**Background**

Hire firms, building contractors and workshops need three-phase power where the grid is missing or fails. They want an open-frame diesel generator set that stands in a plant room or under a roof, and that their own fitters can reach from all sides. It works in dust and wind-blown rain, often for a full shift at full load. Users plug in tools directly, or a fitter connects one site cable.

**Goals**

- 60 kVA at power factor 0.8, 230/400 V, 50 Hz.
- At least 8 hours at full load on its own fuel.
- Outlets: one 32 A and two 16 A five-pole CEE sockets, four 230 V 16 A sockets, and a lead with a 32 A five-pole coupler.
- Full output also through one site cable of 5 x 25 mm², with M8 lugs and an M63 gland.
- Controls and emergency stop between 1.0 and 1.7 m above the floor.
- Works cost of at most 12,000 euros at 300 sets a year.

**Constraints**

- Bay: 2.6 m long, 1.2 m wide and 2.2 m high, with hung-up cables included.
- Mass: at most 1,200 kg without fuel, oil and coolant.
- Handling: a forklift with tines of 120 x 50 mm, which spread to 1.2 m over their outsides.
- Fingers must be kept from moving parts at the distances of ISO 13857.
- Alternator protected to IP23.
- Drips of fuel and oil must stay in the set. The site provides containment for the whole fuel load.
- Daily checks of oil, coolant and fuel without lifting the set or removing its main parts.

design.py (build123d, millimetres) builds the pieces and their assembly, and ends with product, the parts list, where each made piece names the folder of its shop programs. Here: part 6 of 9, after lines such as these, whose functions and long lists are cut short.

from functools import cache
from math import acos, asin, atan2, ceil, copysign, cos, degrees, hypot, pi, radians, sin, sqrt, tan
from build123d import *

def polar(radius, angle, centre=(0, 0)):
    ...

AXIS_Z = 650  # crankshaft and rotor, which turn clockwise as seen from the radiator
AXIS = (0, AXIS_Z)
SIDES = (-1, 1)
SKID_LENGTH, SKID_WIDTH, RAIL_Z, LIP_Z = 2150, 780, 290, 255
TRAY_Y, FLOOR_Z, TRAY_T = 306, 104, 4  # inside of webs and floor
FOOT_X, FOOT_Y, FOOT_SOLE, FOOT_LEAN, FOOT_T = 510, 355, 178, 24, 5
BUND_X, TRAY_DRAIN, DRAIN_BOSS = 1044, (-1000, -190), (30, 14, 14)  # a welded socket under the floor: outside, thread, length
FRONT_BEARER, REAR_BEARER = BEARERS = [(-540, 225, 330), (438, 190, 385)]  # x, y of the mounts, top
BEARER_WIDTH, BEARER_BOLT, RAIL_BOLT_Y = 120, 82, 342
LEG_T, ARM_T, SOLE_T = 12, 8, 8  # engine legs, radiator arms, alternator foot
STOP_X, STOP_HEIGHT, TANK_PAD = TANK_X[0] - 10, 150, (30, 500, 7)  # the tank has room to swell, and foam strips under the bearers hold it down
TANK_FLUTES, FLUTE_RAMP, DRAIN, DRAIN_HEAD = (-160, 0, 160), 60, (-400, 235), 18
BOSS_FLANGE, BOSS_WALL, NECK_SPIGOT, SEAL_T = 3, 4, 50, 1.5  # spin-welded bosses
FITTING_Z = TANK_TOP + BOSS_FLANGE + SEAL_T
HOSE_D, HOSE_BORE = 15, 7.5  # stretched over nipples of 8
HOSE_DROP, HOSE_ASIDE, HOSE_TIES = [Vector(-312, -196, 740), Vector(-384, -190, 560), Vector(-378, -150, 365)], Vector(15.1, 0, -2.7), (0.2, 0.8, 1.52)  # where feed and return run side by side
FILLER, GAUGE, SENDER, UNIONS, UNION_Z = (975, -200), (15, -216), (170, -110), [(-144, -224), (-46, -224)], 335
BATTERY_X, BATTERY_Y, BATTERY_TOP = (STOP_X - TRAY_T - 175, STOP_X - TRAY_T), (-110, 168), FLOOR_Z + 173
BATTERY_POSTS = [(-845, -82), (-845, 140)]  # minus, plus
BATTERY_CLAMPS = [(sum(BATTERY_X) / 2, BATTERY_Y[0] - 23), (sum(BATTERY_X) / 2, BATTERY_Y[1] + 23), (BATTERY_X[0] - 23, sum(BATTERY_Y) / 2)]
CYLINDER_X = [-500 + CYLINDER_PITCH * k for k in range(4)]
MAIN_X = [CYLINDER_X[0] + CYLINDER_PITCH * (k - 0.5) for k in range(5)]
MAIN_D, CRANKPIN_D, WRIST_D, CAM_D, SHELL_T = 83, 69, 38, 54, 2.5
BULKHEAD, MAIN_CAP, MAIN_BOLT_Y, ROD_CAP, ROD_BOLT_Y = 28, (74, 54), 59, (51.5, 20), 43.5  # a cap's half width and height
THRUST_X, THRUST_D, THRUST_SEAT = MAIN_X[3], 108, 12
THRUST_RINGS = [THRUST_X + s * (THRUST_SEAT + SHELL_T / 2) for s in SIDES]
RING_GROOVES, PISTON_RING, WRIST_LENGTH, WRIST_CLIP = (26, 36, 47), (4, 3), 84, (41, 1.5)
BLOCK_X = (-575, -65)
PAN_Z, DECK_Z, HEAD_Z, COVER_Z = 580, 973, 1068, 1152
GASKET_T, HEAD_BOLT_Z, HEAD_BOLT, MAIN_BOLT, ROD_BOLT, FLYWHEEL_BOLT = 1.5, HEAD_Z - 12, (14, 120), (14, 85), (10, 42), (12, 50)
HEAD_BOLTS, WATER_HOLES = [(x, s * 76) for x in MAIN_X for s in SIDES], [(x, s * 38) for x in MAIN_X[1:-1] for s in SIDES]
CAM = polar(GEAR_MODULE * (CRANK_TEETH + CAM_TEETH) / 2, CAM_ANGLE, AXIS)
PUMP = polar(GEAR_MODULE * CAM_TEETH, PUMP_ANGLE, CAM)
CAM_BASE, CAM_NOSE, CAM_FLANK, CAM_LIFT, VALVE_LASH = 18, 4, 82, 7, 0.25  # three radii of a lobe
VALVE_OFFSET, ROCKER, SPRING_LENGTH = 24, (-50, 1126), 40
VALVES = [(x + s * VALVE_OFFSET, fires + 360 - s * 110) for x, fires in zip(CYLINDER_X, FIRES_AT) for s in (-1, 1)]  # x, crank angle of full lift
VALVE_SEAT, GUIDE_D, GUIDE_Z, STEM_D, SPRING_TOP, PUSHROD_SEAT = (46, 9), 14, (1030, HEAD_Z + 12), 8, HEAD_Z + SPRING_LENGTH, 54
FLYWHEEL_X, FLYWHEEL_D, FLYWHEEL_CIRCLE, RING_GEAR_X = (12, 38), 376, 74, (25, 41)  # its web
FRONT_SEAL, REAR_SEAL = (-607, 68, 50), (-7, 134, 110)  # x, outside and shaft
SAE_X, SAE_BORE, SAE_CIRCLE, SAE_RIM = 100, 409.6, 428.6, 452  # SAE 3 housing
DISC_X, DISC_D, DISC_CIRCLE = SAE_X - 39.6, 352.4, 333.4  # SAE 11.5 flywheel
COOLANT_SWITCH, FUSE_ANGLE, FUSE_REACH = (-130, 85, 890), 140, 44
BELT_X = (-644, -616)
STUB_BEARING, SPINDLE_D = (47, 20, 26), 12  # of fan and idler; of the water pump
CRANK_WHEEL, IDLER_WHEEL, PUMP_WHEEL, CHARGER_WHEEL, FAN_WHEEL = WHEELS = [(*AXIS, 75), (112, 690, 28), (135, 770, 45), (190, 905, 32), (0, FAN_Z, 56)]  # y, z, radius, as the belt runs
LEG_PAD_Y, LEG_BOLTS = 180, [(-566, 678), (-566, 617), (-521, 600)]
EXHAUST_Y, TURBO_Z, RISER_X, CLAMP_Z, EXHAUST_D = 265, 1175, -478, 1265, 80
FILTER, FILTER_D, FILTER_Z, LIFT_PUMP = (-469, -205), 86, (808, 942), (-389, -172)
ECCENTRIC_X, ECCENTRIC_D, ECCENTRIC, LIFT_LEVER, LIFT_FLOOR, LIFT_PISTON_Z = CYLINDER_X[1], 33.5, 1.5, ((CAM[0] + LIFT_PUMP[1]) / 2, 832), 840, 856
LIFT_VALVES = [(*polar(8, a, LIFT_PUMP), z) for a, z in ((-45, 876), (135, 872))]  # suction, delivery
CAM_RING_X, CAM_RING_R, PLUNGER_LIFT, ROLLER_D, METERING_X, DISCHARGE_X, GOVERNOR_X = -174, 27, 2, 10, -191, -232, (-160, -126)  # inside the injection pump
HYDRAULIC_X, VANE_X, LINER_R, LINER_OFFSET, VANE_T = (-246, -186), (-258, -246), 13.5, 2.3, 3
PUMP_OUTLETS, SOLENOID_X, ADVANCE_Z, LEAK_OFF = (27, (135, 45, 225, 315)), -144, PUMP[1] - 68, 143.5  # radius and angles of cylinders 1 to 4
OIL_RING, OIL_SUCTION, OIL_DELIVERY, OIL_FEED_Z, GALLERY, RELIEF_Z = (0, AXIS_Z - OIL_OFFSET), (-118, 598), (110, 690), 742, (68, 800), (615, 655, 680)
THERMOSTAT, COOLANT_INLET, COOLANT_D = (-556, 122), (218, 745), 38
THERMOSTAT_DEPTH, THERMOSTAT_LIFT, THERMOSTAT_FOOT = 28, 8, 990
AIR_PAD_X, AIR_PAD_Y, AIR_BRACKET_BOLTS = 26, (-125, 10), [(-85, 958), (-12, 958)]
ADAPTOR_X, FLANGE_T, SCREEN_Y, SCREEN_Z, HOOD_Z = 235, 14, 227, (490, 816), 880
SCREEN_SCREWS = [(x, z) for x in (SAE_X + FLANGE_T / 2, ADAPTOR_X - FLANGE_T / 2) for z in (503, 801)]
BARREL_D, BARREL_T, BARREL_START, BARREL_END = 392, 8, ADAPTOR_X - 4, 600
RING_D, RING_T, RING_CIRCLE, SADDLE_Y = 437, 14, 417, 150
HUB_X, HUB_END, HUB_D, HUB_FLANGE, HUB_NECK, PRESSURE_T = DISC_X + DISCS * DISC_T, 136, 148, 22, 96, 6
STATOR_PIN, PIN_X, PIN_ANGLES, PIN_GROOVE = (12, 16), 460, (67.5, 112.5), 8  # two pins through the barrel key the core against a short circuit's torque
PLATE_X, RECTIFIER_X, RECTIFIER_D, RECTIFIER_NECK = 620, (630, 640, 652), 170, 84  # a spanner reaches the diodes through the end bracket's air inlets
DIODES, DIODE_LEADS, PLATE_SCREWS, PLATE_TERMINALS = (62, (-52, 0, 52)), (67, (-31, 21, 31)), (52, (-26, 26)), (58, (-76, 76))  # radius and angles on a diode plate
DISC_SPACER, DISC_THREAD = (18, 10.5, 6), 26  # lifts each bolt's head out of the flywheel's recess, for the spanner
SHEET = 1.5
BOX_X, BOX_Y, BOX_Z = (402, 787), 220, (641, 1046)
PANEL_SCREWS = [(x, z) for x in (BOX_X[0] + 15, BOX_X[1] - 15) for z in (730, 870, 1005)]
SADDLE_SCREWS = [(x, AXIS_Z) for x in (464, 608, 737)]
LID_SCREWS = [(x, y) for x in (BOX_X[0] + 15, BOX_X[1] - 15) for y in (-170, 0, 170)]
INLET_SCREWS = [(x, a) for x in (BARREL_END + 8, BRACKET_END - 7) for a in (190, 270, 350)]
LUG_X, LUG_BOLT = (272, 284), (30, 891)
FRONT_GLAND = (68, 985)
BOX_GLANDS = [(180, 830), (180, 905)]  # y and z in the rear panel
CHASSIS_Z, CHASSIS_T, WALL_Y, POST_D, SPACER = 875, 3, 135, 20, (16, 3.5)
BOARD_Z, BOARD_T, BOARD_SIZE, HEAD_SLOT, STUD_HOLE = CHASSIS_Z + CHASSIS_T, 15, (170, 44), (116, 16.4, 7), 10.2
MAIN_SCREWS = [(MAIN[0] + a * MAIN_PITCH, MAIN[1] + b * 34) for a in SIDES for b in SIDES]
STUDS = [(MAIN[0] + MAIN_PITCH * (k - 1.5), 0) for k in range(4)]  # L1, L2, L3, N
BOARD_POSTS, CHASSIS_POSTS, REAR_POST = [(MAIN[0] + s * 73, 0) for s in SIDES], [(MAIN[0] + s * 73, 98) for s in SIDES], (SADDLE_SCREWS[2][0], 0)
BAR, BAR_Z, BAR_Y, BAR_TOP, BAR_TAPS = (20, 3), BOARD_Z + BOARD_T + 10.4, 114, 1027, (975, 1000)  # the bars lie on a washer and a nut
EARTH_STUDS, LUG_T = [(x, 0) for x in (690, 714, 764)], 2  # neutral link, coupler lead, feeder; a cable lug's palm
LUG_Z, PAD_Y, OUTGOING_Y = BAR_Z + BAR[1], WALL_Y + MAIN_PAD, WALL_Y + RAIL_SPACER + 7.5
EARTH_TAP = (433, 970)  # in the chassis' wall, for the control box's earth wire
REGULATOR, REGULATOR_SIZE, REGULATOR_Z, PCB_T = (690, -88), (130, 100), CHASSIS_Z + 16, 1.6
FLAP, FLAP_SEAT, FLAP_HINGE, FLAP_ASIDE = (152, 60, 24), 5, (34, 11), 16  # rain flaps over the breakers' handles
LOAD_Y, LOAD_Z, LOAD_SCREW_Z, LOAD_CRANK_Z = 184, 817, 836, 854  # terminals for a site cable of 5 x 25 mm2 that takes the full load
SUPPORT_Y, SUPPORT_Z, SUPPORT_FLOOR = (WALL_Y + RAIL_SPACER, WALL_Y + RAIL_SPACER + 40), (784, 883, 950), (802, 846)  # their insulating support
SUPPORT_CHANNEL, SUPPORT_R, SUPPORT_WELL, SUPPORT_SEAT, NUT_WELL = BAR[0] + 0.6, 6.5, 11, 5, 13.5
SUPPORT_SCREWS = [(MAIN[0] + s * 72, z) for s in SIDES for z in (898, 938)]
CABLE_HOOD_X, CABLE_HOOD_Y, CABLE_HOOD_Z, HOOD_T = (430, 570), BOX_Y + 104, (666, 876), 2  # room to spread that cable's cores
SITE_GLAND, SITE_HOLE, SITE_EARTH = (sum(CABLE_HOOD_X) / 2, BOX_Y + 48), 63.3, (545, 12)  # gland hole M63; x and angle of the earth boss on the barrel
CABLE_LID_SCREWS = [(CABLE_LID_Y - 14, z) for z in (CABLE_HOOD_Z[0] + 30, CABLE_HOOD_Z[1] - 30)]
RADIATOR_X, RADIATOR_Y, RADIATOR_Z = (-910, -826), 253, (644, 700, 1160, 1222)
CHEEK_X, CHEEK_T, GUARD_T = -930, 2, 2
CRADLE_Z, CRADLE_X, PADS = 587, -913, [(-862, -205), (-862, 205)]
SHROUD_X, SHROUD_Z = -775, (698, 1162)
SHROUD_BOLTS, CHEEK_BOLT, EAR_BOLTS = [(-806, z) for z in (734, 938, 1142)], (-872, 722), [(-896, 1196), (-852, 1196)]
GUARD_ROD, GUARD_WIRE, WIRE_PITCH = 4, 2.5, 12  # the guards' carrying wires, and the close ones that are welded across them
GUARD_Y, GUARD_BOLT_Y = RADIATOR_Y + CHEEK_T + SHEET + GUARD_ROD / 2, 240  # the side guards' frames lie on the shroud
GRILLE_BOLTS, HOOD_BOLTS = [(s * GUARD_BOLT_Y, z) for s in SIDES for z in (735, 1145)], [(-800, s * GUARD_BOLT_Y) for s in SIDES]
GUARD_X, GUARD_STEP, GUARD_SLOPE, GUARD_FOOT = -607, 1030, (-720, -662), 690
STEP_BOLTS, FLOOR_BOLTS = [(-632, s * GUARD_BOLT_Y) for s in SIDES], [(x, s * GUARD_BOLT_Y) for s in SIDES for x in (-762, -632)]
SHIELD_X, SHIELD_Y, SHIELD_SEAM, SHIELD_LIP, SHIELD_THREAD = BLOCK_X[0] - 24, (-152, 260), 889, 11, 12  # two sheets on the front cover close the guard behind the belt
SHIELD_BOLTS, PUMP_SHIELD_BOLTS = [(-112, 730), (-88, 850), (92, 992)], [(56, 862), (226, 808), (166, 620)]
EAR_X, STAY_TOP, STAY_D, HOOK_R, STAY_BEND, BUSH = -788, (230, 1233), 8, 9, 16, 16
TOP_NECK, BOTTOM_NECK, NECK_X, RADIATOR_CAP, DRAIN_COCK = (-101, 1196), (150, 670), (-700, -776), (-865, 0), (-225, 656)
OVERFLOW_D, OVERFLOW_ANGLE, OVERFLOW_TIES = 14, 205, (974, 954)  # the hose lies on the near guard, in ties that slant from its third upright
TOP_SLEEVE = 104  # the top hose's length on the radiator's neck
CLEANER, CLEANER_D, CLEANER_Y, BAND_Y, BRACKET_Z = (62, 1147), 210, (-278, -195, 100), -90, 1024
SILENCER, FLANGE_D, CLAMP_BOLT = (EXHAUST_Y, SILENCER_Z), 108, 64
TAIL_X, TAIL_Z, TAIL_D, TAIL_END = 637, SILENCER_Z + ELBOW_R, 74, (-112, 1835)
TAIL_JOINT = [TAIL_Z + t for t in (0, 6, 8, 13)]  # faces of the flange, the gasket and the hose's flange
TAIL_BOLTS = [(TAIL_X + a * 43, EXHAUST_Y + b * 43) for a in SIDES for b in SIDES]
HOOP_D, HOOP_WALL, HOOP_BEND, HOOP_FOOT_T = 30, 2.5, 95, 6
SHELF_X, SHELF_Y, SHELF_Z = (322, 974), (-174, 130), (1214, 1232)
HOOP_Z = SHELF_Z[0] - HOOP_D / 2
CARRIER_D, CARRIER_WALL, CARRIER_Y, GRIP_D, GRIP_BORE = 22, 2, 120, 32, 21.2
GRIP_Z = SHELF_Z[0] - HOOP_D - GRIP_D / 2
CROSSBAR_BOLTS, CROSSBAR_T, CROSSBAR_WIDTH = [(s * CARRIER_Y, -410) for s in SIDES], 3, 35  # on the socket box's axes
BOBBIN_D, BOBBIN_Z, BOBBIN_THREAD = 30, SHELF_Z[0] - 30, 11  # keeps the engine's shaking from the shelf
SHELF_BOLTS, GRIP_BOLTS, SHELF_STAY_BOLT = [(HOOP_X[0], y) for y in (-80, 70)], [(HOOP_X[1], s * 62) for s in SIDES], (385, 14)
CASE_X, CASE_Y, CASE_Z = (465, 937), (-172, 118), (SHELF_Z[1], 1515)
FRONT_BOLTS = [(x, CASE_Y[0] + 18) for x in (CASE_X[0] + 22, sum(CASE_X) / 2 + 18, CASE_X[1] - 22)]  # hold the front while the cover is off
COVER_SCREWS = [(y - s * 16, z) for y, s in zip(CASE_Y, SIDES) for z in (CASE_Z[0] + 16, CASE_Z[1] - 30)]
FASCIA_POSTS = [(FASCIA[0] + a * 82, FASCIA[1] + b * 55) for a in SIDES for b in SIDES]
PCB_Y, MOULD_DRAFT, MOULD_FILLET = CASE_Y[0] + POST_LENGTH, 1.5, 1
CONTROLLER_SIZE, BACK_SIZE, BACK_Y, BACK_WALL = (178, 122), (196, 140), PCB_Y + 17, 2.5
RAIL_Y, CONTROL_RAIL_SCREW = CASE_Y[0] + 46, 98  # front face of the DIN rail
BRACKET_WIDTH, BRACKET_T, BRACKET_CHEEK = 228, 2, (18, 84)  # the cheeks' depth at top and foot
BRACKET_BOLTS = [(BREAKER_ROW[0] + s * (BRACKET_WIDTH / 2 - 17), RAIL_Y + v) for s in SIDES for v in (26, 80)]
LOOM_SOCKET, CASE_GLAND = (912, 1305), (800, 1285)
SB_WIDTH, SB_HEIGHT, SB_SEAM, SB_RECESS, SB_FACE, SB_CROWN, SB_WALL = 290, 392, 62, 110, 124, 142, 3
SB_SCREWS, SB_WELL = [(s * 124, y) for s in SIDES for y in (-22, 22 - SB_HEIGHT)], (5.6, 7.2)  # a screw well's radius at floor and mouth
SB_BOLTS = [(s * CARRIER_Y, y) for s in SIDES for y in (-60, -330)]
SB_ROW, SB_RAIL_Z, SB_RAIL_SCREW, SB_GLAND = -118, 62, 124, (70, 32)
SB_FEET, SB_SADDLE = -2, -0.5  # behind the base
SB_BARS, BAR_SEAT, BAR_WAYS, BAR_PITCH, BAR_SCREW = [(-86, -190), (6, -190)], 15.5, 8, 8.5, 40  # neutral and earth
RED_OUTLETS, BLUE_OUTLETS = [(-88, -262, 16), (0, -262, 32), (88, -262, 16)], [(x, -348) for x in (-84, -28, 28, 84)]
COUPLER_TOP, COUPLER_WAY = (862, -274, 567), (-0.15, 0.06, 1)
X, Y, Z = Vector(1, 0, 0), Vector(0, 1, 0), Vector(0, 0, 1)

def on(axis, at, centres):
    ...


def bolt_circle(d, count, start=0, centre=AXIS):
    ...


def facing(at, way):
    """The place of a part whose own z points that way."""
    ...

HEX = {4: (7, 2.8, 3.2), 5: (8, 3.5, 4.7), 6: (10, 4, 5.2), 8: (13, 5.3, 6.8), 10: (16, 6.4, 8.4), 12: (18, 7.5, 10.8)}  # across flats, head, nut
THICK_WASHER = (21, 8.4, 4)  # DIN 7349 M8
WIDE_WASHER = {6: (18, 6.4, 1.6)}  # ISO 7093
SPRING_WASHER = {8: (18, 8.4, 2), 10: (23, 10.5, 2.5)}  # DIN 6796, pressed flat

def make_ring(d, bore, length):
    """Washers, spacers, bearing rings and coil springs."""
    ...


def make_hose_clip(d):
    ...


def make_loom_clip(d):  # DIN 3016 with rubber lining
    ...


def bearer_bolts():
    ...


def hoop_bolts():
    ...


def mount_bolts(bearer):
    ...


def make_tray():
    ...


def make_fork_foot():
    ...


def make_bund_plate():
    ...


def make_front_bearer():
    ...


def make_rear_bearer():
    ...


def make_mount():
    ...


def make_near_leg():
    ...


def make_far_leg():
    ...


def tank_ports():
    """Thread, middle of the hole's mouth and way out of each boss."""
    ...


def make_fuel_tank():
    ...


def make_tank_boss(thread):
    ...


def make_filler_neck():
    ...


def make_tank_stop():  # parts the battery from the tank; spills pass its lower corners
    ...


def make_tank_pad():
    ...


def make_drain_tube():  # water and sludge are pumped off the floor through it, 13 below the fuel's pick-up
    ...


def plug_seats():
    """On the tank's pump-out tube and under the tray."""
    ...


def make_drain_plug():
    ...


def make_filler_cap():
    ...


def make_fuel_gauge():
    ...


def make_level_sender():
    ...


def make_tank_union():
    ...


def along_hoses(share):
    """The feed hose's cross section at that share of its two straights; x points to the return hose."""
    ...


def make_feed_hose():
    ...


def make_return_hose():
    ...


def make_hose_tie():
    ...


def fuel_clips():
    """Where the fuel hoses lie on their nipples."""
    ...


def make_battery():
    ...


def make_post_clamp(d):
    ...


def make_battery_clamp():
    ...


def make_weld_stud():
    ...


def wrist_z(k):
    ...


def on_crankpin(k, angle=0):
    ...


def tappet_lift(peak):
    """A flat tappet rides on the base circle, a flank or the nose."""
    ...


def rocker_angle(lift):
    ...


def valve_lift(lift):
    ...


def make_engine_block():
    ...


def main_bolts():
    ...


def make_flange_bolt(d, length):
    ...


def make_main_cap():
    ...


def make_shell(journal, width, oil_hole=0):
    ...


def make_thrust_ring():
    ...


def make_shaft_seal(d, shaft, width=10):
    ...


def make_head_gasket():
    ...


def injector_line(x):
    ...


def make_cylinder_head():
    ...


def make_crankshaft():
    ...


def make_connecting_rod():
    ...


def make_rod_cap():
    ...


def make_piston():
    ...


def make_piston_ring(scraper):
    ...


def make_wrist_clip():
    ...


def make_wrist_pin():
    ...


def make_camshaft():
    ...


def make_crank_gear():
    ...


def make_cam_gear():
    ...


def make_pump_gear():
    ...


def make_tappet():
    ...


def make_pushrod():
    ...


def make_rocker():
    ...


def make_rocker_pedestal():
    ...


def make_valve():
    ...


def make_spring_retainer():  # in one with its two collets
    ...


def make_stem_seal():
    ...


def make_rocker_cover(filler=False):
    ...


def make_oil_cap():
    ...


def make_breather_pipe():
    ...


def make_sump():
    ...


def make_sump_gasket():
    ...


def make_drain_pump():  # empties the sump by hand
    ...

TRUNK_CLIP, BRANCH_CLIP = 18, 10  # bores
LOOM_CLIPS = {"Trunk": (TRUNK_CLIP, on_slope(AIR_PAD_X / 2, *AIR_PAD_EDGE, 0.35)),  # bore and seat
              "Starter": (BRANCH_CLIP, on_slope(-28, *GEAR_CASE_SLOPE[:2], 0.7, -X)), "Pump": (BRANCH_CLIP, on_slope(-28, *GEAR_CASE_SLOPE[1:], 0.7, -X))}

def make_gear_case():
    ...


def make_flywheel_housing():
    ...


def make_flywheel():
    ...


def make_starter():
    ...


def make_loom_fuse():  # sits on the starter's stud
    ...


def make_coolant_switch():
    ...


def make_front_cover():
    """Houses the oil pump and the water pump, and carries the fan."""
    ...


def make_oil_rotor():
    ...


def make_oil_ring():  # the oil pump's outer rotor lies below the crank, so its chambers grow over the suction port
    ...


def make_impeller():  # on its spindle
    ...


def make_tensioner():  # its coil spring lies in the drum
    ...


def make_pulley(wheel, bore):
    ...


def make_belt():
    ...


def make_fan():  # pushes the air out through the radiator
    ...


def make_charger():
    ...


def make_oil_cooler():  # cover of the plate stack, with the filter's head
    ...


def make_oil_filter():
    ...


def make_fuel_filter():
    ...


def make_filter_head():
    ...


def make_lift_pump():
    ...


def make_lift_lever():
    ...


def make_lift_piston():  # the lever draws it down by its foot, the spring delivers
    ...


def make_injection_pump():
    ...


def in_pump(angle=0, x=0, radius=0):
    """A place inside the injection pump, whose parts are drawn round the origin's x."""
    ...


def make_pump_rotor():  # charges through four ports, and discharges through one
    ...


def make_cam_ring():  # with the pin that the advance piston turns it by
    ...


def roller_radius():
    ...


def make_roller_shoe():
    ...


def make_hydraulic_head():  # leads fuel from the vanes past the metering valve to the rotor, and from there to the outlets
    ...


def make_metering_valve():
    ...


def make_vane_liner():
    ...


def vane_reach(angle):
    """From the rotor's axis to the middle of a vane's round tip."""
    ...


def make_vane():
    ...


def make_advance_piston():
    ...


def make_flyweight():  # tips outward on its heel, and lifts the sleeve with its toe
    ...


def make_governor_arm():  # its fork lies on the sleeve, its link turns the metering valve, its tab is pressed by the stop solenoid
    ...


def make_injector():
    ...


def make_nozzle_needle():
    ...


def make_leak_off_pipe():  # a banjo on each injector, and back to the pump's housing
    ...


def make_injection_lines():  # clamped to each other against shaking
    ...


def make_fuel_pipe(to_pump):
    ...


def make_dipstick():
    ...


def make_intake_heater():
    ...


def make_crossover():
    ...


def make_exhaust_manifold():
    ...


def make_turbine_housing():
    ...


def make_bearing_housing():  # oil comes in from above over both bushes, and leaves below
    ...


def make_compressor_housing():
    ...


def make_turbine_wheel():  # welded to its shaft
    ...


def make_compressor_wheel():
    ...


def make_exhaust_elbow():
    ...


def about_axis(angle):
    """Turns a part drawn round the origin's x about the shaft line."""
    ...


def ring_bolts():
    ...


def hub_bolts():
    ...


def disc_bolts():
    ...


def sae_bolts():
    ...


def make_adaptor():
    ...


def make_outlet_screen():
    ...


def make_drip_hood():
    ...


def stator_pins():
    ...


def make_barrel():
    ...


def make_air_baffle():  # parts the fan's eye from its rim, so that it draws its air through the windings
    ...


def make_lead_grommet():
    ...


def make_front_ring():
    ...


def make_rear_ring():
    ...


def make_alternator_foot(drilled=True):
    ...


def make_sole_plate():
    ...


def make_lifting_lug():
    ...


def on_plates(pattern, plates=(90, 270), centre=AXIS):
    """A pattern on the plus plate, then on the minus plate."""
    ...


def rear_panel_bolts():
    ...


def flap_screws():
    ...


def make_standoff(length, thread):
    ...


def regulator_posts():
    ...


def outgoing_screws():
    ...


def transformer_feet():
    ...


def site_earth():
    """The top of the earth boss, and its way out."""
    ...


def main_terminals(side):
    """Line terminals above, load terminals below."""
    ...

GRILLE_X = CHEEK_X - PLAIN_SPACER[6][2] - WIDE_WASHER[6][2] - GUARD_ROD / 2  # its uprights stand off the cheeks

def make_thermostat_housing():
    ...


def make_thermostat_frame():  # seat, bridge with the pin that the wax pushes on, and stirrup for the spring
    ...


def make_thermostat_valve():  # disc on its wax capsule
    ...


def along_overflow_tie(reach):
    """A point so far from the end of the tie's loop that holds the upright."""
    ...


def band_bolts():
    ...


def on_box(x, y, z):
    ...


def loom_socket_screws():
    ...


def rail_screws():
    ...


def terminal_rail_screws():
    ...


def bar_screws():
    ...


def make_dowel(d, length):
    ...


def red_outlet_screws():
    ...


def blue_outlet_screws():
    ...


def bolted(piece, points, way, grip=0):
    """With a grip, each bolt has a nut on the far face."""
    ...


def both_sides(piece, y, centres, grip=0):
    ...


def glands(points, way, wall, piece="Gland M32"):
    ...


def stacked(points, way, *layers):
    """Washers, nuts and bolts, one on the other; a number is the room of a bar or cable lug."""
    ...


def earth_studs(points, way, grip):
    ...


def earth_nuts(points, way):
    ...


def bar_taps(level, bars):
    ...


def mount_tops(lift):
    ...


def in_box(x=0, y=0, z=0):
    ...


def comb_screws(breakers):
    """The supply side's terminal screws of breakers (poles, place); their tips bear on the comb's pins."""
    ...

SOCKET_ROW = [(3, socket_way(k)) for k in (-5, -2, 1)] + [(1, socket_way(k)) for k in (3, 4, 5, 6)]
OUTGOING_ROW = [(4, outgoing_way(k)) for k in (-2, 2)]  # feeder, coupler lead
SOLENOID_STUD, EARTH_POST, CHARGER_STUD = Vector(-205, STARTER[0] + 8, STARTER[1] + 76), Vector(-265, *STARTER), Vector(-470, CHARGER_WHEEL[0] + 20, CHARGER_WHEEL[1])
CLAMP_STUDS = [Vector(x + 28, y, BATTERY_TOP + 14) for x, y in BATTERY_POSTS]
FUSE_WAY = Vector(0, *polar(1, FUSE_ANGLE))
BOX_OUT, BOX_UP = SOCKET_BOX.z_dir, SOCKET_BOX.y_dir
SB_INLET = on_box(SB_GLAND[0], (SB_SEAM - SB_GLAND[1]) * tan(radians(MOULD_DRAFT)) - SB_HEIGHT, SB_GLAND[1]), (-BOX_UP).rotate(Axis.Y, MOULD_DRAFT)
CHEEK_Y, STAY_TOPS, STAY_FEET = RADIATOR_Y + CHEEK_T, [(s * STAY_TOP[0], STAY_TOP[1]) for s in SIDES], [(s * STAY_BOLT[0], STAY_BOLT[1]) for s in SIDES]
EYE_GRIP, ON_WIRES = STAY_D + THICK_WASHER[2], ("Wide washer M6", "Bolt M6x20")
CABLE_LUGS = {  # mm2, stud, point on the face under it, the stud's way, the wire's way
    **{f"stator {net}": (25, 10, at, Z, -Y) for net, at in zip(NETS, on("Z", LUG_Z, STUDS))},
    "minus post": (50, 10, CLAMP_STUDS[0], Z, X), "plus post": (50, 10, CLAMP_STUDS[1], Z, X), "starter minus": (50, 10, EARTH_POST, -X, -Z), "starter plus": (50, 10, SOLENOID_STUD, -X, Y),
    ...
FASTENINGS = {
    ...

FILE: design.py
    "starter nuts": stacked([SOLENOID_STUD - X * 3 * LUG_T, EARTH_POST - X * LUG_T], -X, "Spring washer M10", "Nut M10")
    + bolted("Nut M8", [CHARGER_STUD + X * LUG_T], X) + bolted("Nut M10", [p + Z * LUG_T for p in CLAMP_STUDS], Z),
    "loom clips": [("Bolt M6x12", seat.origin + seat.z_dir * 2, seat.z_dir) for _, seat in LOOM_CLIPS.values()],
    "front mounts": bolted("Bolt M8x20", on("Z", FRONT_BEARER[2] + 3, mount_bolts(FRONT_BEARER)), Z),
    "rear mounts": bolted("Bolt M8x20", on("Z", REAR_BEARER[2] + 3, mount_bolts(REAR_BEARER)), Z),
    "bearers": bolted("Bolt M10x30", on("Z", RAIL_Z + TRAY_T, bearer_bolts()), Z),
    "legs": both_sides("Bolt M12x40", LEG_PAD_Y + ARM_T + LEG_T, LEG_BOLTS),
    "feet": bolted("Washer M12", mount_tops(0), Z) + bolted("Bolt M12x40", mount_tops(2.5), Z),
    "hub": bolted("Bolt M12x40", on("X", DISC_X - 6, hub_bolts()), -X),
    "rectifier": bolted("Screw M5x20", on("X", PLATE_X, on_plates(PLATE_SCREWS)), -X) + bolted("Diode", on("X", PLATE_X, on_plates(DIODES)[:3]), -X) + bolted("Reverse diode", on("X", PLATE_X, on_plates(DIODES)[3:]), -X)
    + bolted("Screw M5x10", on("X", PLATE_X - 1, on_plates(PLATE_TERMINALS)), -X),
    "discs": bolted("Disc spacer", on("X", HUB_X, disc_bolts()), X) + bolted("Bolt M10x30", on("X", HUB_X + DISC_SPACER[2], disc_bolts()), X),
    "adaptor": bolted("Bolt M10x30", on("X", SAE_X + FLANGE_T, sae_bolts()), X),
    "barrel": bolted("Bolt M10x30", on("X", ADAPTOR_X + RING_T, ring_bolts()), X),
    "end bracket": bolted("Bolt M10x30", on("X", BARREL_END + 16, ring_bolts()), X),
    "outlet screens": both_sides("Screw M5x10", SCREEN_Y + SHEET, SCREEN_SCREWS[::2]),
    "drip hood": both_sides("Screw M5x10", SCREEN_Y + 2 * SHEET, SCREEN_SCREWS[1::2]),
    "inlet screen": [("Screw M5x10", Vector(x, *polar(RING_D / 2 + SHEET, a, AXIS)), Vector(0, *polar(1, a))) for x, a in INLET_SCREWS],
    "studs": bolted("Brass bolt M10x50", on("Z", BOARD_Z + HEAD_SLOT[2], STUDS), -Z) + stacked(on("Z", BOARD_Z + BOARD_T, STUDS), Z, "Washer M10", "Nut M10"),
    "stud nuts": stacked(on("Z", LUG_Z + LUG_T, STUDS[:3]) + on("Z", LUG_Z + 2 * LUG_T, STUDS[3:]), Z, "Washer M10", "Spring washer M10", "Nut M10"),
    "chassis studs": earth_studs(on("Z", BOARD_Z, EARTH_STUDS), Z, CHASSIS_T),
    "site earth": stacked([site_earth()[0]], site_earth()[1], "Spring washer M8", "Bolt M8x20"),
    "chassis nuts": earth_nuts(on("Z", BOARD_Z, EARTH_STUDS), Z),
    "main breaker": bolted("Screw M4x30", on("Y", PAD_Y, MAIN_SCREWS), Y),
    "outgoing rail": bolted("Screw M5x40", on("Y", OUTGOING_Y - 6.5, outgoing_screws()), Y),
    "regulator": bolted("Screw M4x8", on("Z", REGULATOR_Z + PCB_T, regulator_posts()), Z),
    "chassis": bolted("Bolt M8x20", on("Z", BOARD_Z, CHASSIS_POSTS), Z) + bolted("Bolt M8x30", on("Z", BOARD_Z, [REAR_POST]), Z),
    "transformers": bolted("Screw M4x8", on("Z", BOARD_Z + 4, transformer_feet()), Z),
    **{name: bolted("Spring washer M8", on("Y", PAD_Y + t, main_terminals(side)), Y) + bolted("Bolt M8x20", on("Y", PAD_Y + t + SPRING_WASHER[8][2], main_terminals(side)), Y)
       for name, side, t in (("bars", 1, BAR[1]), ("jumpers", -1, LUG_T + BAR[1]))},
    "load nuts": bolted("Clinch nut M8", [Vector(x, LOAD_Y, LOAD_Z) for x, _ in STUDS], -Y),
    "load bolts": stacked([Vector(x, LOAD_Y + BAR[1], LOAD_Z) for x, _ in STUDS], Y, "Spring washer M8", "Bolt M8x20"),
    "load support": bolted("Screw M5x40", on("Y", SUPPORT_Y[0] + SUPPORT_SEAT, SUPPORT_SCREWS), Y),
    "load screws": bolted("Screw M5x20", [Vector(x, LOAD_Y + BAR[1], LOAD_SCREW_Z) for x, _ in STUDS], Y),
    "regulator taps": bolted("Screw M4x8", [p - Y for p in bar_taps(0, (2, 3))], -Y),
    "sensing taps": bolted("Screw M4x8", [p - Y for p in bar_taps(1, range(4)) + on("Y", WALL_Y - CHASSIS_T, [EARTH_TAP])], -Y),
    "outgoing comb": comb_screws(OUTGOING_ROW), "socket comb": comb_screws(SOCKET_ROW),
    "terminal board": stacked(on("Z", BOARD_Z + BOARD_T, BOARD_POSTS), Z, "Spring washer M8", "Bolt M8x30"),
    "rear panel": bolted("Bolt M6x12", on("X", BOX_X[1], rear_panel_bolts()), X) + glands(on("X", BOX_X[1], BOX_GLANDS[:1]), X, SHEET) + glands(on("X", BOX_X[1], BOX_GLANDS[1:]), X, SHEET, "Reducing gland"),
    "front panel": glands(on("X", BOX_X[0], [FRONT_GLAND]), -X, SHEET),
    "site entry": bolted("Blanking plug", on("Z", CABLE_HOOD_Z[0], [SITE_GLAND]), -Z),
    "cable lid": [row for x, s in zip(CABLE_HOOD_X, SIDES) for row in bolted("Tapping screw 4.8x13", on("X", x, CABLE_LID_SCREWS), X * s)],
    "flaps": bolted("Tapping screw 4.2x13", [p + Y * FLAP_SEAT for p in flap_screws()], Y),

    **{name: bolted("Tapping screw 4.8x13", on("Y", s * BOX_Y, PANEL_SCREWS), Y * s) + bolted("Screw M5x10", on("Y", s * BOX_Y, SADDLE_SCREWS), Y * s) for name, s in (("side panel", -1), ("breaker panel", 1))},
    "terminal lid": bolted("Tapping screw 4.8x13", on("Z", BOX_Z[1] + SHEET, LID_SCREWS), Z),
    **{f"{side} cheek nuts": bolted("Clinch nut", on("Y", s * RADIATOR_Y, SHROUD_BOLTS), Y * -s) + bolted("Clinch nut", on("X", CHEEK_X + CHEEK_T, [p for p in GRILLE_BOLTS if p[0] * s > 0]), X)
       for side, s in (("Near", -1), ("Far", 1))},
    "Fan shroud nuts": bolted("Clinch nut", on("Z", SHROUD_Z[1] - SHEET, HOOD_BOLTS), -Z),
    "tab nuts": bolted("Clinch nut", on("Z", GUARD_STEP, STEP_BOLTS), -Z) + bolted("Clinch nut", on("Z", GUARD_FOOT + GUARD_T, FLOOR_BOLTS), Z),
    "bottom guard": bolted("Bolt M6x12", on("Z", GUARD_FOOT - GUARD_T, FLOOR_BOLTS), -Z),
    "belt shields": bolted("Bolt M6x12", on("X", SHIELD_X - GUARD_T, SHIELD_BOLTS + PUMP_SHIELD_BOLTS), -X),
    "cheeks": both_sides("Bolt M6x12", CHEEK_Y, [CHEEK_BOLT]),
    "grille spacers": stacked(on("X", CHEEK_X, GRILLE_BOLTS), -X, "Spacer M6", "Wide washer M6"),
    "grille": stacked(on("X", GRILLE_X - GUARD_ROD / 2, GRILLE_BOLTS), -X, *ON_WIRES),
    "top guard": stacked(on("Z", SHROUD_Z[1] + GUARD_ROD, HOOD_BOLTS) + on("Z", GUARD_STEP + GUARD_T + GUARD_ROD + GUARD_WIRE, STEP_BOLTS), Z, *ON_WIRES),
    "shroud": [row for s in SIDES for row in stacked(on("Y", s * (GUARD_Y + GUARD_ROD / 2), SHROUD_BOLTS), Y * s, *ON_WIRES)],
    "pads": bolted("Bolt M8x20", on("Z", CRADLE_Z - TRAY_T, PADS), -Z),
    "stay feet": bolted("Washer M8", on("X", BLOCK_X[0] - STAY_D, STAY_FEET), -X) + bolted("Bolt M8x30", on("X", BLOCK_X[0] - EYE_GRIP, STAY_FEET), -X),
    "stay stops": stacked(on("X", EAR_X + BUSH + THICK_WASHER[2] + 2 * HEX[8][2], STAY_TOPS), -X, "Nut M8", "Nut M8", "Washer M8", "Stay bush"),
    "ears": both_sides("Bolt M6x20", CHEEK_Y + 3, EAR_BOLTS) + bolted("Stay bush", on("X", EAR_X - 3, STAY_TOPS), -X) + stacked(on("X", EAR_X - 3 - BUSH, STAY_TOPS), -X, "Washer M8", "Nyloc nut M8"),
    "cleaner bracket": bolted("Bolt M8x20", on("X", AIR_PAD_X + TRAY_T, AIR_BRACKET_BOLTS), X),
    "cleaner band": bolted("Bolt M8x20", on("Z", BRACKET_Z - TRAY_T, band_bolts()), -Z),
    "flange clip": bolted("Bolt M6x35", on("Y", EXHAUST_Y - 10, [(RISER_X + s * CLAMP_BOLT, CLAMP_Z) for s in SIDES]), -Y, 20),
    "tailpipe": bolted("Spring washer M8", on("Z", TAIL_JOINT[3], TAIL_BOLTS), Z) + bolted("Bolt M8x30", on("Z", TAIL_JOINT[3] + SPRING_WASHER[8][2], TAIL_BOLTS), Z)
    + bolted("Nut M8", on("Z", TAIL_Z, TAIL_BOLTS), -Z),
    "lug": bolted("Washer M8", on("X", LUG_X[0] - STAY_D, [LUG_BOLT]), -X) + bolted("Bolt M8x55", on("X", LUG_X[0] - EYE_GRIP, [LUG_BOLT]), -X),
    "lug nut": bolted("Nut M8", on("X", LUG_X[1], [LUG_BOLT]), X),
    "stay foot": [row for piece, grip in (("Washer M8", STAY_D), ("Nyloc nut M8", EYE_GRIP)) for row in bolted(piece, on("X", LUG_X[1] + HEX[8][2] + grip, [LUG_BOLT]), X)],
    "hoops": bolted("Bolt M8x20", on("Z", RAIL_Z + HOOP_FOOT_T, hoop_bolts()), Z),
    "shelf bobbin": stacked(on("Z", SHELF_Z[1], [SHELF_STAY_BOLT]), Z, "Washer M8", "Bolt M8x30"),
    "shelf stay": bolted("Washer M8", on("Z", BOBBIN_Z - STAY_D, [SHELF_STAY_BOLT]), -Z) + bolted("Bolt M8x20", on("Z", BOBBIN_Z - EYE_GRIP, [SHELF_STAY_BOLT]), -Z),
    "grip spacers": bolted("Spacer M6", on("Z", GRIP_Z + CARRIER_D / 2, GRIP_BOLTS), Z),
    "carrier": stacked(on("Z", SHELF_Z[1], GRIP_BOLTS), Z, "Wide washer M6", "Bolt M6x90") + stacked(on("Z", GRIP_Z - CARRIER_D / 2, GRIP_BOLTS), -Z, "Wide washer M6", "Nyloc nut M6"),
    "crossbar": stacked([on_box(*p, SB_SADDLE) for p in CROSSBAR_BOLTS], BOX_OUT, "Wide washer M6", "Bolt M6x35")
    + bolted("Nyloc nut M6", [on_box(*p, SB_SADDLE - CARRIER_D - CROSSBAR_T) for p in CROSSBAR_BOLTS], -BOX_OUT),
    "control case": bolted("Bolt M6x65", on("Z", CASE_Z[0] + SHEET, SHELF_BOLTS), Z) + stacked(on("Z", HOOP_Z - HOOP_D / 2, SHELF_BOLTS), -Z, "Wide washer M6", "Nyloc nut M6")
    + glands(on("Y", CASE_Y[1], [CASE_GLAND]), Y, SHEET),
    "control rail": bolted("Bolt M6x12", on("Y", RAIL_Y + 6.5, rail_screws()), -Y, BRACKET_T + 1),
    "Control case nuts": bolted("Clinch nut", on("Z", CASE_Z[0], FRONT_BOLTS), -Z),
    "control front": bolted("Bolt M6x12", on("Z", CASE_Z[0] + 2 * SHEET, FRONT_BOLTS), Z),
    "terminal rail": bolted("Bolt M6x12", on("Y", CASE_Y[1] - SHEET - 1, terminal_rail_screws()), -Y, SHEET + 1),
    "rail bracket": bolted("Bolt M6x35", on("Z", CASE_Z[0] + SHEET + 2, BRACKET_BOLTS), Z) + stacked(on("Z", SHELF_Z[0], BRACKET_BOLTS), -Z, "Wide washer M6", "Nyloc nut M6"),
    "controller": bolted("Tapping screw 2.9x13", on("Y", PCB_Y + PCB_T + BACK_WALL, FASCIA_POSTS), Y),
    "loom socket": bolted("Screw M5x10", on("Y", CASE_Y[1] - SHEET, loom_socket_screws()), -Y),
    "control cover": [row for x, s in zip(CASE_X, SIDES) for row in bolted("Tapping screw 4.8x13", on("X", x, COVER_SCREWS), X * s)],
    "socket base": bolted("Wide washer M6", [on_box(x, y, SB_WALL) for x, y in SB_BOLTS], BOX_OUT)
    + bolted("Bolt M6x35", [on_box(x, y, SB_WALL + WIDE_WASHER[6][2]) for x, y in SB_BOLTS], BOX_OUT, WIDE_WASHER[6][2] + SB_WALL - SB_SADDLE + CARRIER_D) + glands([SB_INLET[0]], SB_INLET[1], SB_WALL),
    "socket rail": bolted("Tapping screw 4.2x13", [on_box(s * SB_RAIL_SCREW, SB_ROW, SB_RAIL_Z - 6.5) for s in SIDES], BOX_OUT),
    "socket bars": bolted("Tapping screw 4.2x13", [on_box(*p, BAR_SEAT + 3) for p in bar_screws()], BOX_OUT),
    "outlets": bolted("Tapping screw 4.2x13", [on_box(x, y, SB_FACE + 4) for x, y in red_outlet_screws()], BOX_OUT) + bolted("Tapping screw 2.9x13", [on_box(x, y, SB_FACE + 4) for x, y in blue_outlet_screws()], BOX_OUT),
    "socket cover": bolted("Tapping screw 4.2x13", [on_box(x, y, SB_SEAM + 3) for x, y in SB_SCREWS], BOX_OUT),
}


def places_of(piece):
    return [facing(at, way) for rows in FASTENINGS.values() for name, at, way in rows if name == piece]


def lug_places(*size):
    return {name: Plane(origin=at, x_dir=out, z_dir=way).location for name, (mm2, stud, at, way, out) in CABLE_LUGS.items() if (mm2, stud) == size}


def lug_copy(name):
    mm2, stud = CABLE_LUGS[name][:2]
    return f"Lug {mm2} M{stud}-{list(lug_places(mm2, stud)).index(name) + 1}"


def copies_in(fastening):
    """The copies of one fastening, each with the way it comes from."""
    counts, found = {}, []
    for title, rows in FASTENINGS.items():
        for piece, _, way in rows:
            counts[piece] = counts.get(piece, 0) + 1
            if title == fastening:
                found.append((f"{piece}-{counts[piece]}", way))
    return found


OUTLET_PLACES = {amps: [in_box(x, y, SB_FACE) for x, y, a in RED_OUTLETS + [(*p, 0) for p in BLUE_OUTLETS] if a == amps] for amps in (0, 16, 32)}
COUPLER_PLACE = Plane(origin=COUPLER_TOP, x_dir=Vector(COUPLER_WAY).cross(Vector(1, -0.3, 0)), z_dir=-Vector(COUPLER_WAY)).location * Pos(0, 0, 138)
COOLANT_CLIPS = [((NECK_X[0] - 20, *TOP_NECK), X), ((*THERMOSTAT, 1124), Z), ((NECK_X[1] - 20, *BOTTOM_NECK), -X), ((-584, *COOLANT_INLET), X), ((NECK_X[0] - TOP_SLEEVE + 14, *TOP_NECK), X)]
TIE_PLACES = [along_hoses(share) for share in HOSE_TIES] + [Plane(origin=(*along_overflow_tie(HOSE_D / 2), z), x_dir=polar(1, OVERFLOW_ANGLE), z_dir=Z) for z in OVERFLOW_TIES]
AIR_CLIPS = [((CLEANER[0], CLEANER_Y[2] + 24, CLEANER[1]), Y), ((-144, EXHAUST_Y, TURBO_Z), X)]

if __name__ == "__main__":
    here = Location()
    assembly = Compound(children=[
        here * make_tray(),  # Tray-1
        *[Pos(s * FOOT_X, 0, 0) * make_fork_foot() for s in SIDES],  # Fork foot
        *[Pos(s * BUND_X, 0, 0) * make_bund_plate() for s in SIDES],  # Bund plate
        here * make_front_bearer(),  # Front bearer-1
        here * make_rear_bearer(),  # Rear bearer-1
        *[Pos(x, s * y, z) * make_mount() for x, y, z in BEARERS for s in SIDES],  # Mount
        here * make_near_leg(),  # Near leg-1
        here * make_far_leg(),  # Far leg-1
        here * make_fuel_tank(),  # Fuel tank-1
        here * make_tank_stop(),  # Tank stop-1
        *[Pos(x + copysign(BEARER_BOLT, x), 0, RAIL_Z - TANK_PAD[2]) * make_tank_pad() for x, _, _ in BEARERS],  # Tank pad
        *[facing(at, way) * make_tank_boss(thread) for thread, at, way in tank_ports()[:2]],  # Large boss
        *[facing(at, way) * make_tank_boss(thread) for thread, at, way in tank_ports()[2:]],  # Small boss
        *[facing(at + way * BOSS_FLANGE, way) * make_ring(49, 42.2, SEAL_T) for _, at, way in tank_ports()[:2]],  # Large sealing ring
        *[seat * make_ring(20, 14.2, SEAL_T) for seat in [*[Pos(*p, FITTING_Z - SEAL_T) for p in (*UNIONS, DRAIN)], *plug_seats()]],  # Small sealing ring
        here * make_drain_tube(),  # Drain tube-1
        *[seat * Pos(0, 0, SEAL_T) * make_drain_plug() for seat in plug_seats()],  # Drain plug
        facing((*TRAY_DRAIN, FLOOR_Z - TRAY_T), -Z) * make_ring(*DRAIN_BOSS),  # Drain boss-1
        *[Pos(*p, FLOOR_Z) * make_weld_stud() for p in BATTERY_CLAMPS],  # Weld stud
        here * make_filler_neck(),  # Filler neck-1
        here * make_filler_cap(),  # Filler cap-1
        here * make_fuel_gauge(),  # Fuel gauge-1
        here * make_level_sender(),  # Level sender-1
        *[Pos(*p) * make_tank_union() for p in UNIONS],  # Tank union
        here * make_feed_hose(),  # Feed hose-1
        here * make_return_hose(),  # Return hose-1
        *[place * make_hose_clip(HOSE_D) for place in fuel_clips()],  # Fuel hose clip
        *[place.location * make_hose_tie() for place in TIE_PLACES],  # Hose tie
        here * make_battery(),  # Battery-1
        *[Pos(*p, FLOOR_Z) * Rot(0, 0, a) * make_battery_clamp() for p, a in zip(BATTERY_CLAMPS, (0, 180, 270))],  # Battery clamp
        Pos(*BATTERY_POSTS[0], BATTERY_TOP) * make_post_clamp(17.9),  # Minus clamp-1
        Pos(*BATTERY_POSTS[1], BATTERY_TOP) * make_post_clamp(19.5),  # Plus clamp-1
        here * make_engine_block(),  # Engine block-1
        here * make_cylinder_head(),  # Cylinder head-1
        here * make_head_gasket(),  # Head gasket-1
        *[Pos(*p, HEAD_BOLT_Z) * make_flange_bolt(*HEAD_BOLT) for p in HEAD_BOLTS],  # Head bolt
        here * make_crankshaft(),  # Crankshaft-1
        *[Pos(x, 0, 0) * make_main_cap() for x in MAIN_X],  # Main cap
        *[facing(p, -Z) * make_flange_bolt(*MAIN_BOLT) for p in main_bolts()],  # Main bolt
        *[about_axis(a) * Pos(x, 0, 0) * make_shell(MAIN_D, 2 * THRUST_SEAT, 5) for x in MAIN_X for a in (0, 180)],  # Main shell
        *[about_axis(a) * Pos(x, 0, 0) * make_thrust_ring() for x in THRUST_RINGS for a in (0, 180)],  # Thrust ring
        facing((FRONT_SEAL[0], *AXIS), X) * make_shaft_seal(*FRONT_SEAL[1:]),  # Front crank seal-1
        facing((REAR_SEAL[0] + 10, *AXIS), -X) * make_shaft_seal(*REAR_SEAL[1:]),  # Rear crank seal-1
        *[on_crankpin(k) * make_connecting_rod() for k in range(4)],  # Connecting rod
        *[on_crankpin(k, 180) * make_rod_cap() for k in range(4)],  # Rod cap
        *[on_crankpin(k, 180) * Pos(0, s * ROD_BOLT_Y, ROD_CAP[1]) * make_flange_bolt(*ROD_BOLT) for k in range(4) for s in SIDES],  # Rod bolt
        *[on_crankpin(k, a) * make_shell(CRANKPIN_D, 34) for k in range(4) for a in (0, 180)],  # Rod shell
        *[Pos(x, 0, wrist_z(k)) * make_piston() for k, x in enumerate(CYLINDER_X)],  # Piston
        *[Pos(x, 0, wrist_z(k)) * make_wrist_pin() for k, x in enumerate(CYLINDER_X)],  # Wrist pin
        *[facing((x + s * WRIST_LENGTH / 2, 0, wrist_z(k)), X * s) * make_wrist_clip() for k, x in enumerate(CYLINDER_X) for s in SIDES],  # Wrist clip
        *[Pos(x, 0, wrist_z(k) + z) * Rot(0, 0, a) * make_piston_ring(False) for k, x in enumerate(CYLINDER_X) for z, a in zip(RING_GROOVES[1:], (120, 240))],  # Compression ring
        *[Pos(x, 0, wrist_z(k) + RING_GROOVES[0]) * make_piston_ring(True) for k, x in enumerate(CYLINDER_X)],  # Scraper ring
        here * make_camshaft(),  # Camshaft-1
        here * make_crank_gear(),  # Crank gear-1
        here * make_cam_gear(),  # Cam gear-1
        here * make_pump_gear(),  # Pump gear-1
        *[Pos(x, CAM[0], CAM[1] + CAM_BASE + tappet_lift(peak)) * make_tappet() for x, peak in VALVES],  # Tappet
        *[Pos(x, CAM[0], CAM[1] + CAM_BASE + tappet_lift(peak)) * make_pushrod() for x, peak in VALVES],  # Pushrod
        *[Pos(x, *ROCKER) * Rot(-rocker_angle(tappet_lift(peak)), 0, 0) * make_rocker() for x, peak in VALVES],  # Rocker
        *[Pos(x, 0, 0) * make_rocker_pedestal() for x in CYLINDER_X],  # Rocker pedestal
        *[Pos(x, 0, -valve_lift(tappet_lift(peak))) * make_valve() for x, peak in VALVES],  # Valve
        *[Pos(x, 0, -valve_lift(tappet_lift(peak))) * make_spring_retainer() for x, peak in VALVES],  # Valve retainer
        *[Pos(x, 0, GUIDE_Z[1]) * make_stem_seal() for x, _ in VALVES],  # Stem seal
        *[Pos(x, 0, HEAD_Z) * make_ring(30, 23, SPRING_LENGTH) for x, peak in VALVES if not tappet_lift(peak)],  # Valve spring
        *[Pos(x, 0, HEAD_Z) * make_ring(30, 23, SPRING_LENGTH - valve_lift(tappet_lift(peak))) for x, peak in VALVES if tappet_lift(peak)],  # Pressed valve spring
        Pos(CYLINDER_X[0], 0, 0) * make_rocker_cover(True),  # Front rocker cover-1
        *[Pos(x, 0, 0) * make_rocker_cover() for x in CYLINDER_X[1:]],  # Rocker cover
        here * make_oil_cap(),  # Oil cap-1
        here * make_breather_pipe(),  # Breather pipe-1
        here * make_sump(),  # Sump-1
        here * make_sump_gasket(),  # Sump gasket-1
        here * make_oil_rotor(),  # Inner oil rotor-1
        here * make_oil_ring(),  # Outer oil rotor-1
        Pos(MAIN_X[0], OIL_DELIVERY[0], RELIEF_Z[1]) * make_dowel(14, RELIEF_Z[2] - RELIEF_Z[1]),  # Relief plunger-1
        Pos(MAIN_X[0], OIL_DELIVERY[0], RELIEF_Z[0]) * make_ring(13, 10, RELIEF_Z[1] - RELIEF_Z[0]),  # Relief spring-1
        here * make_drain_pump(),  # Drain pump-1
        here * make_gear_case(),  # Gear case-1
        here * make_flywheel_housing(),  # Flywheel housing-1
        here * make_flywheel(),  # Flywheel-1
        *[facing((FLYWHEEL_X[1], *p), X) * make_flange_bolt(*FLYWHEEL_BOLT) for p in bolt_circle(FLYWHEEL_CIRCLE, 8)],  # Flywheel bolt
        here * make_starter(),  # Starter-1
        Plane(origin=SOLENOID_STUD - X * 2 * LUG_T, x_dir=FUSE_WAY, z_dir=-X).location * make_loom_fuse(),  # Loom fuse-1
        LOOM_CLIPS["Trunk"][1].location * make_loom_clip(TRUNK_CLIP),  # Trunk clip-1
        *[LOOM_CLIPS[name][1].location * make_loom_clip(BRANCH_CLIP) for name in ("Starter", "Pump")],  # Branch clip
        facing(COOLANT_SWITCH, Y) * make_coolant_switch(),  # Coolant switch-1
        here * make_front_cover(),  # Front cover-1
        here * make_pulley(CRANK_WHEEL, FRONT_SEAL[2]),  # Crank pulley-1
        here * make_pulley(PUMP_WHEEL, SPINDLE_D),  # Water pump pulley-1
        here * make_pulley(CHARGER_WHEEL, STUB_BEARING[1]),  # Charger pulley-1
        here * make_pulley(FAN_WHEEL, STUB_BEARING[0]),  # Fan pulley-1
        here * make_pulley(IDLER_WHEEL, STUB_BEARING[0]),  # Idler pulley-1
        *[facing((BELT_X[0] + 6, *wheel[:2]), X) * make_ring(*STUB_BEARING) for wheel in (FAN_WHEEL, IDLER_WHEEL)],  # Pulley bearing
        here * make_tensioner(),  # Tensioner-1
        facing((BELT_X[0] + 8, *PUMP_WHEEL[:2]), X) * make_ring(30, SPINDLE_D + 0.04, 27),  # Water pump bearing-1
        facing((BLOCK_X[0] - 34, *PUMP_WHEEL[:2]), X) * make_shaft_seal(30, SPINDLE_D),  # Water pump seal-1
        Pos(0, *PUMP_WHEEL[:2]) * make_impeller(),  # Impeller-1
        here * make_belt(),  # Belt-1
        here * make_fan(),  # Fan-1
        here * make_charger(),  # Charger-1
        here * make_oil_cooler(),  # Oil cooler-1
        here * make_oil_filter(),  # Oil filter-1
        here * make_fuel_filter(),  # Fuel filter-1
        here * make_filter_head(),  # Filter head-1
        here * make_lift_pump(),  # Lift pump-1
        Pos(ECCENTRIC_X, CAM[0], CAM[1] + ECCENTRIC_D / 2) * make_dowel(7.94, LIFT_LEVER[1] - 4 - CAM[1] - ECCENTRIC_D / 2),  # Lift rod-1
        here * make_lift_lever(),  # Lift lever-1
        here * make_lift_piston(),  # Lift piston-1
        Pos(*LIFT_PUMP, LIFT_FLOOR) * make_ring(36, 32, LIFT_PISTON_Z - LIFT_FLOOR),  # Lift spring-1
        *[Pos(*p) * make_dowel(9, 1) for p in LIFT_VALVES],  # Lift valve
        here * make_injection_pump(),  # Injection pump-1
        in_pump() * make_pump_rotor(),  # Pump rotor-1
        in_pump(0, CAM_RING_X) * make_cam_ring(),  # Cam ring-1
        *[in_pump(a, CAM_RING_X, 1) * make_dowel(7.96, 11) for a in (0, 180)],  # Pump plunger
        *[in_pump(a, CAM_RING_X) * make_roller_shoe() for a in (0, 180)],  # Roller shoe
        *[in_pump(a, CAM_RING_X - 8, roller_radius()) * Rot(0, 90, 0) * make_dowel(ROLLER_D, 16) for a in (0, 180)],  # Cam roller
        in_pump() * make_hydraulic_head(),  # Hydraulic head-1
        in_pump(0, METERING_X) * make_metering_valve(),  # Metering valve-1
        in_pump() * make_vane_liner(),  # Vane liner-1
        *[in_pump(90 * k, 0, vane_reach(90 * k)) * make_vane() for k in range(4)],  # Vane
        facing((VANE_X[0] - 1, PUMP[0] - 10, PUMP[1]), -X) * make_dowel(6, 8),  # Regulating piston-1
        facing((VANE_X[0] - 9, PUMP[0] - 10, PUMP[1]), -X) * make_ring(5.5, 4, 13),  # Regulating spring-1
        Pos(CAM_RING_X, PUMP[0], ADVANCE_Z) * make_advance_piston(),  # Advance piston-1
        facing((CAM_RING_X, PUMP[0] - 40, ADVANCE_Z), Y) * make_ring(20, 15, 24),  # Advance spring-1
        *[in_pump(90 * k) * make_flyweight() for k in range(4)],  # Flyweight
        facing((GOVERNOR_X[1], *PUMP), -X) * make_ring(32, 21.94, GOVERNOR_X[1] - GOVERNOR_X[0] - 8),  # Governor sleeve-1
        in_pump() * make_governor_arm(),  # Governor arm-1
        facing((GOVERNOR_X[1] + 0.1, PUMP[0], PUMP[1] + 64), -X) * make_ring(10, 8, 68.1),  # Governor spring-1
        in_pump(0, SOLENOID_X, 78) * make_dowel(10, 70),  # Solenoid plunger-1
        in_pump(0, SOLENOID_X, 148) * make_ring(9, 7, 14),  # Solenoid spring-1
        *[facing(*injector_line(x)) * make_injector() for x in CYLINDER_X],  # Injector
        *[facing(*injector_line(x)) * make_nozzle_needle() for x in CYLINDER_X],  # Nozzle needle
        *[facing(*injector_line(x)) * Pos(0, 0, 93) * make_ring(7.5, 4, 25) for x in CYLINDER_X],  # Nozzle spring
        here * make_leak_off_pipe(),  # Leak-off pipe-1
        here * make_injection_lines(),  # Injection lines-1
        here * make_fuel_pipe(False),  # Lift pipe-1
        here * make_fuel_pipe(True),  # Supply pipe-1
        here * make_dipstick(),  # Dipstick-1

        here * make_intake_heater(),  # Intake heater-1
        here * make_crossover(),  # Crossover-1
        here * make_exhaust_manifold(),  # Exhaust manifold-1
        here * make_turbine_housing(),  # Turbine housing-1
        here * make_bearing_housing(),  # Turbo bearing housing-1
        here * make_compressor_housing(),  # Compressor housing-1
        here * make_turbine_wheel(),  # Turbine wheel-1
        here * make_compressor_wheel(),  # Compressor wheel-1
        here * make_exhaust_elbow(),  # Exhaust elbow-1
        here * make_thermostat_housing(),  # Thermostat housing-1
        Pos(*THERMOSTAT, HEAD_Z) * make_thermostat_frame(),  # Thermostat frame-1
        Pos(*THERMOSTAT, HEAD_Z) * make_thermostat_valve(),  # Thermostat valve-1
        Pos(*THERMOSTAT, HEAD_Z - THERMOSTAT_DEPTH) * make_ring(22, 18, THERMOSTAT_DEPTH - 2),  # Thermostat spring-1
        here * make_adaptor(),  # Adaptor-1
        *[Pos((SAE_X + ADAPTOR_X) / 2, 0, 0) * Rot(0, 0, a) * make_outlet_screen() for a in (0, 180)],  # Outlet screen
        here * make_drip_hood(),  # Drip hood-1
        here * make_barrel(),  # Barrel-1
        here * make_lead_grommet(),  # Lead grommet-1
        here * make_air_baffle(),  # Air baffle-1
        *[facing(*pin) * make_dowel(*STATOR_PIN) for pin in stator_pins()],  # Stator pin
        Pos(ADAPTOR_X, 0, 0) * make_front_ring(),  # Front ring-1
        Pos(BARREL_END - RING_T, 0, 0) * make_rear_ring(),  # Rear ring-1
        here * make_alternator_foot(),  # Alternator foot-1
        here * make_sole_plate(),  # Sole plate-1
        here * make_lifting_lug(),  # Lifting lug-1
        *[facing((SADDLE_SCREWS[0][0], s * RING_D / 2, AXIS_Z), Y * s) * make_standoff((RING_D - BARREL_D) / 2, 5) for s in SIDES],  # Panel standoff
        *[place * make_standoff(CHASSIS_Z - AXIS_Z - BARREL_D / 2, 8) for place in [*[Pos(*p, CHASSIS_Z) for p in BOARD_POSTS], facing(*site_earth())]],  # Board standoff
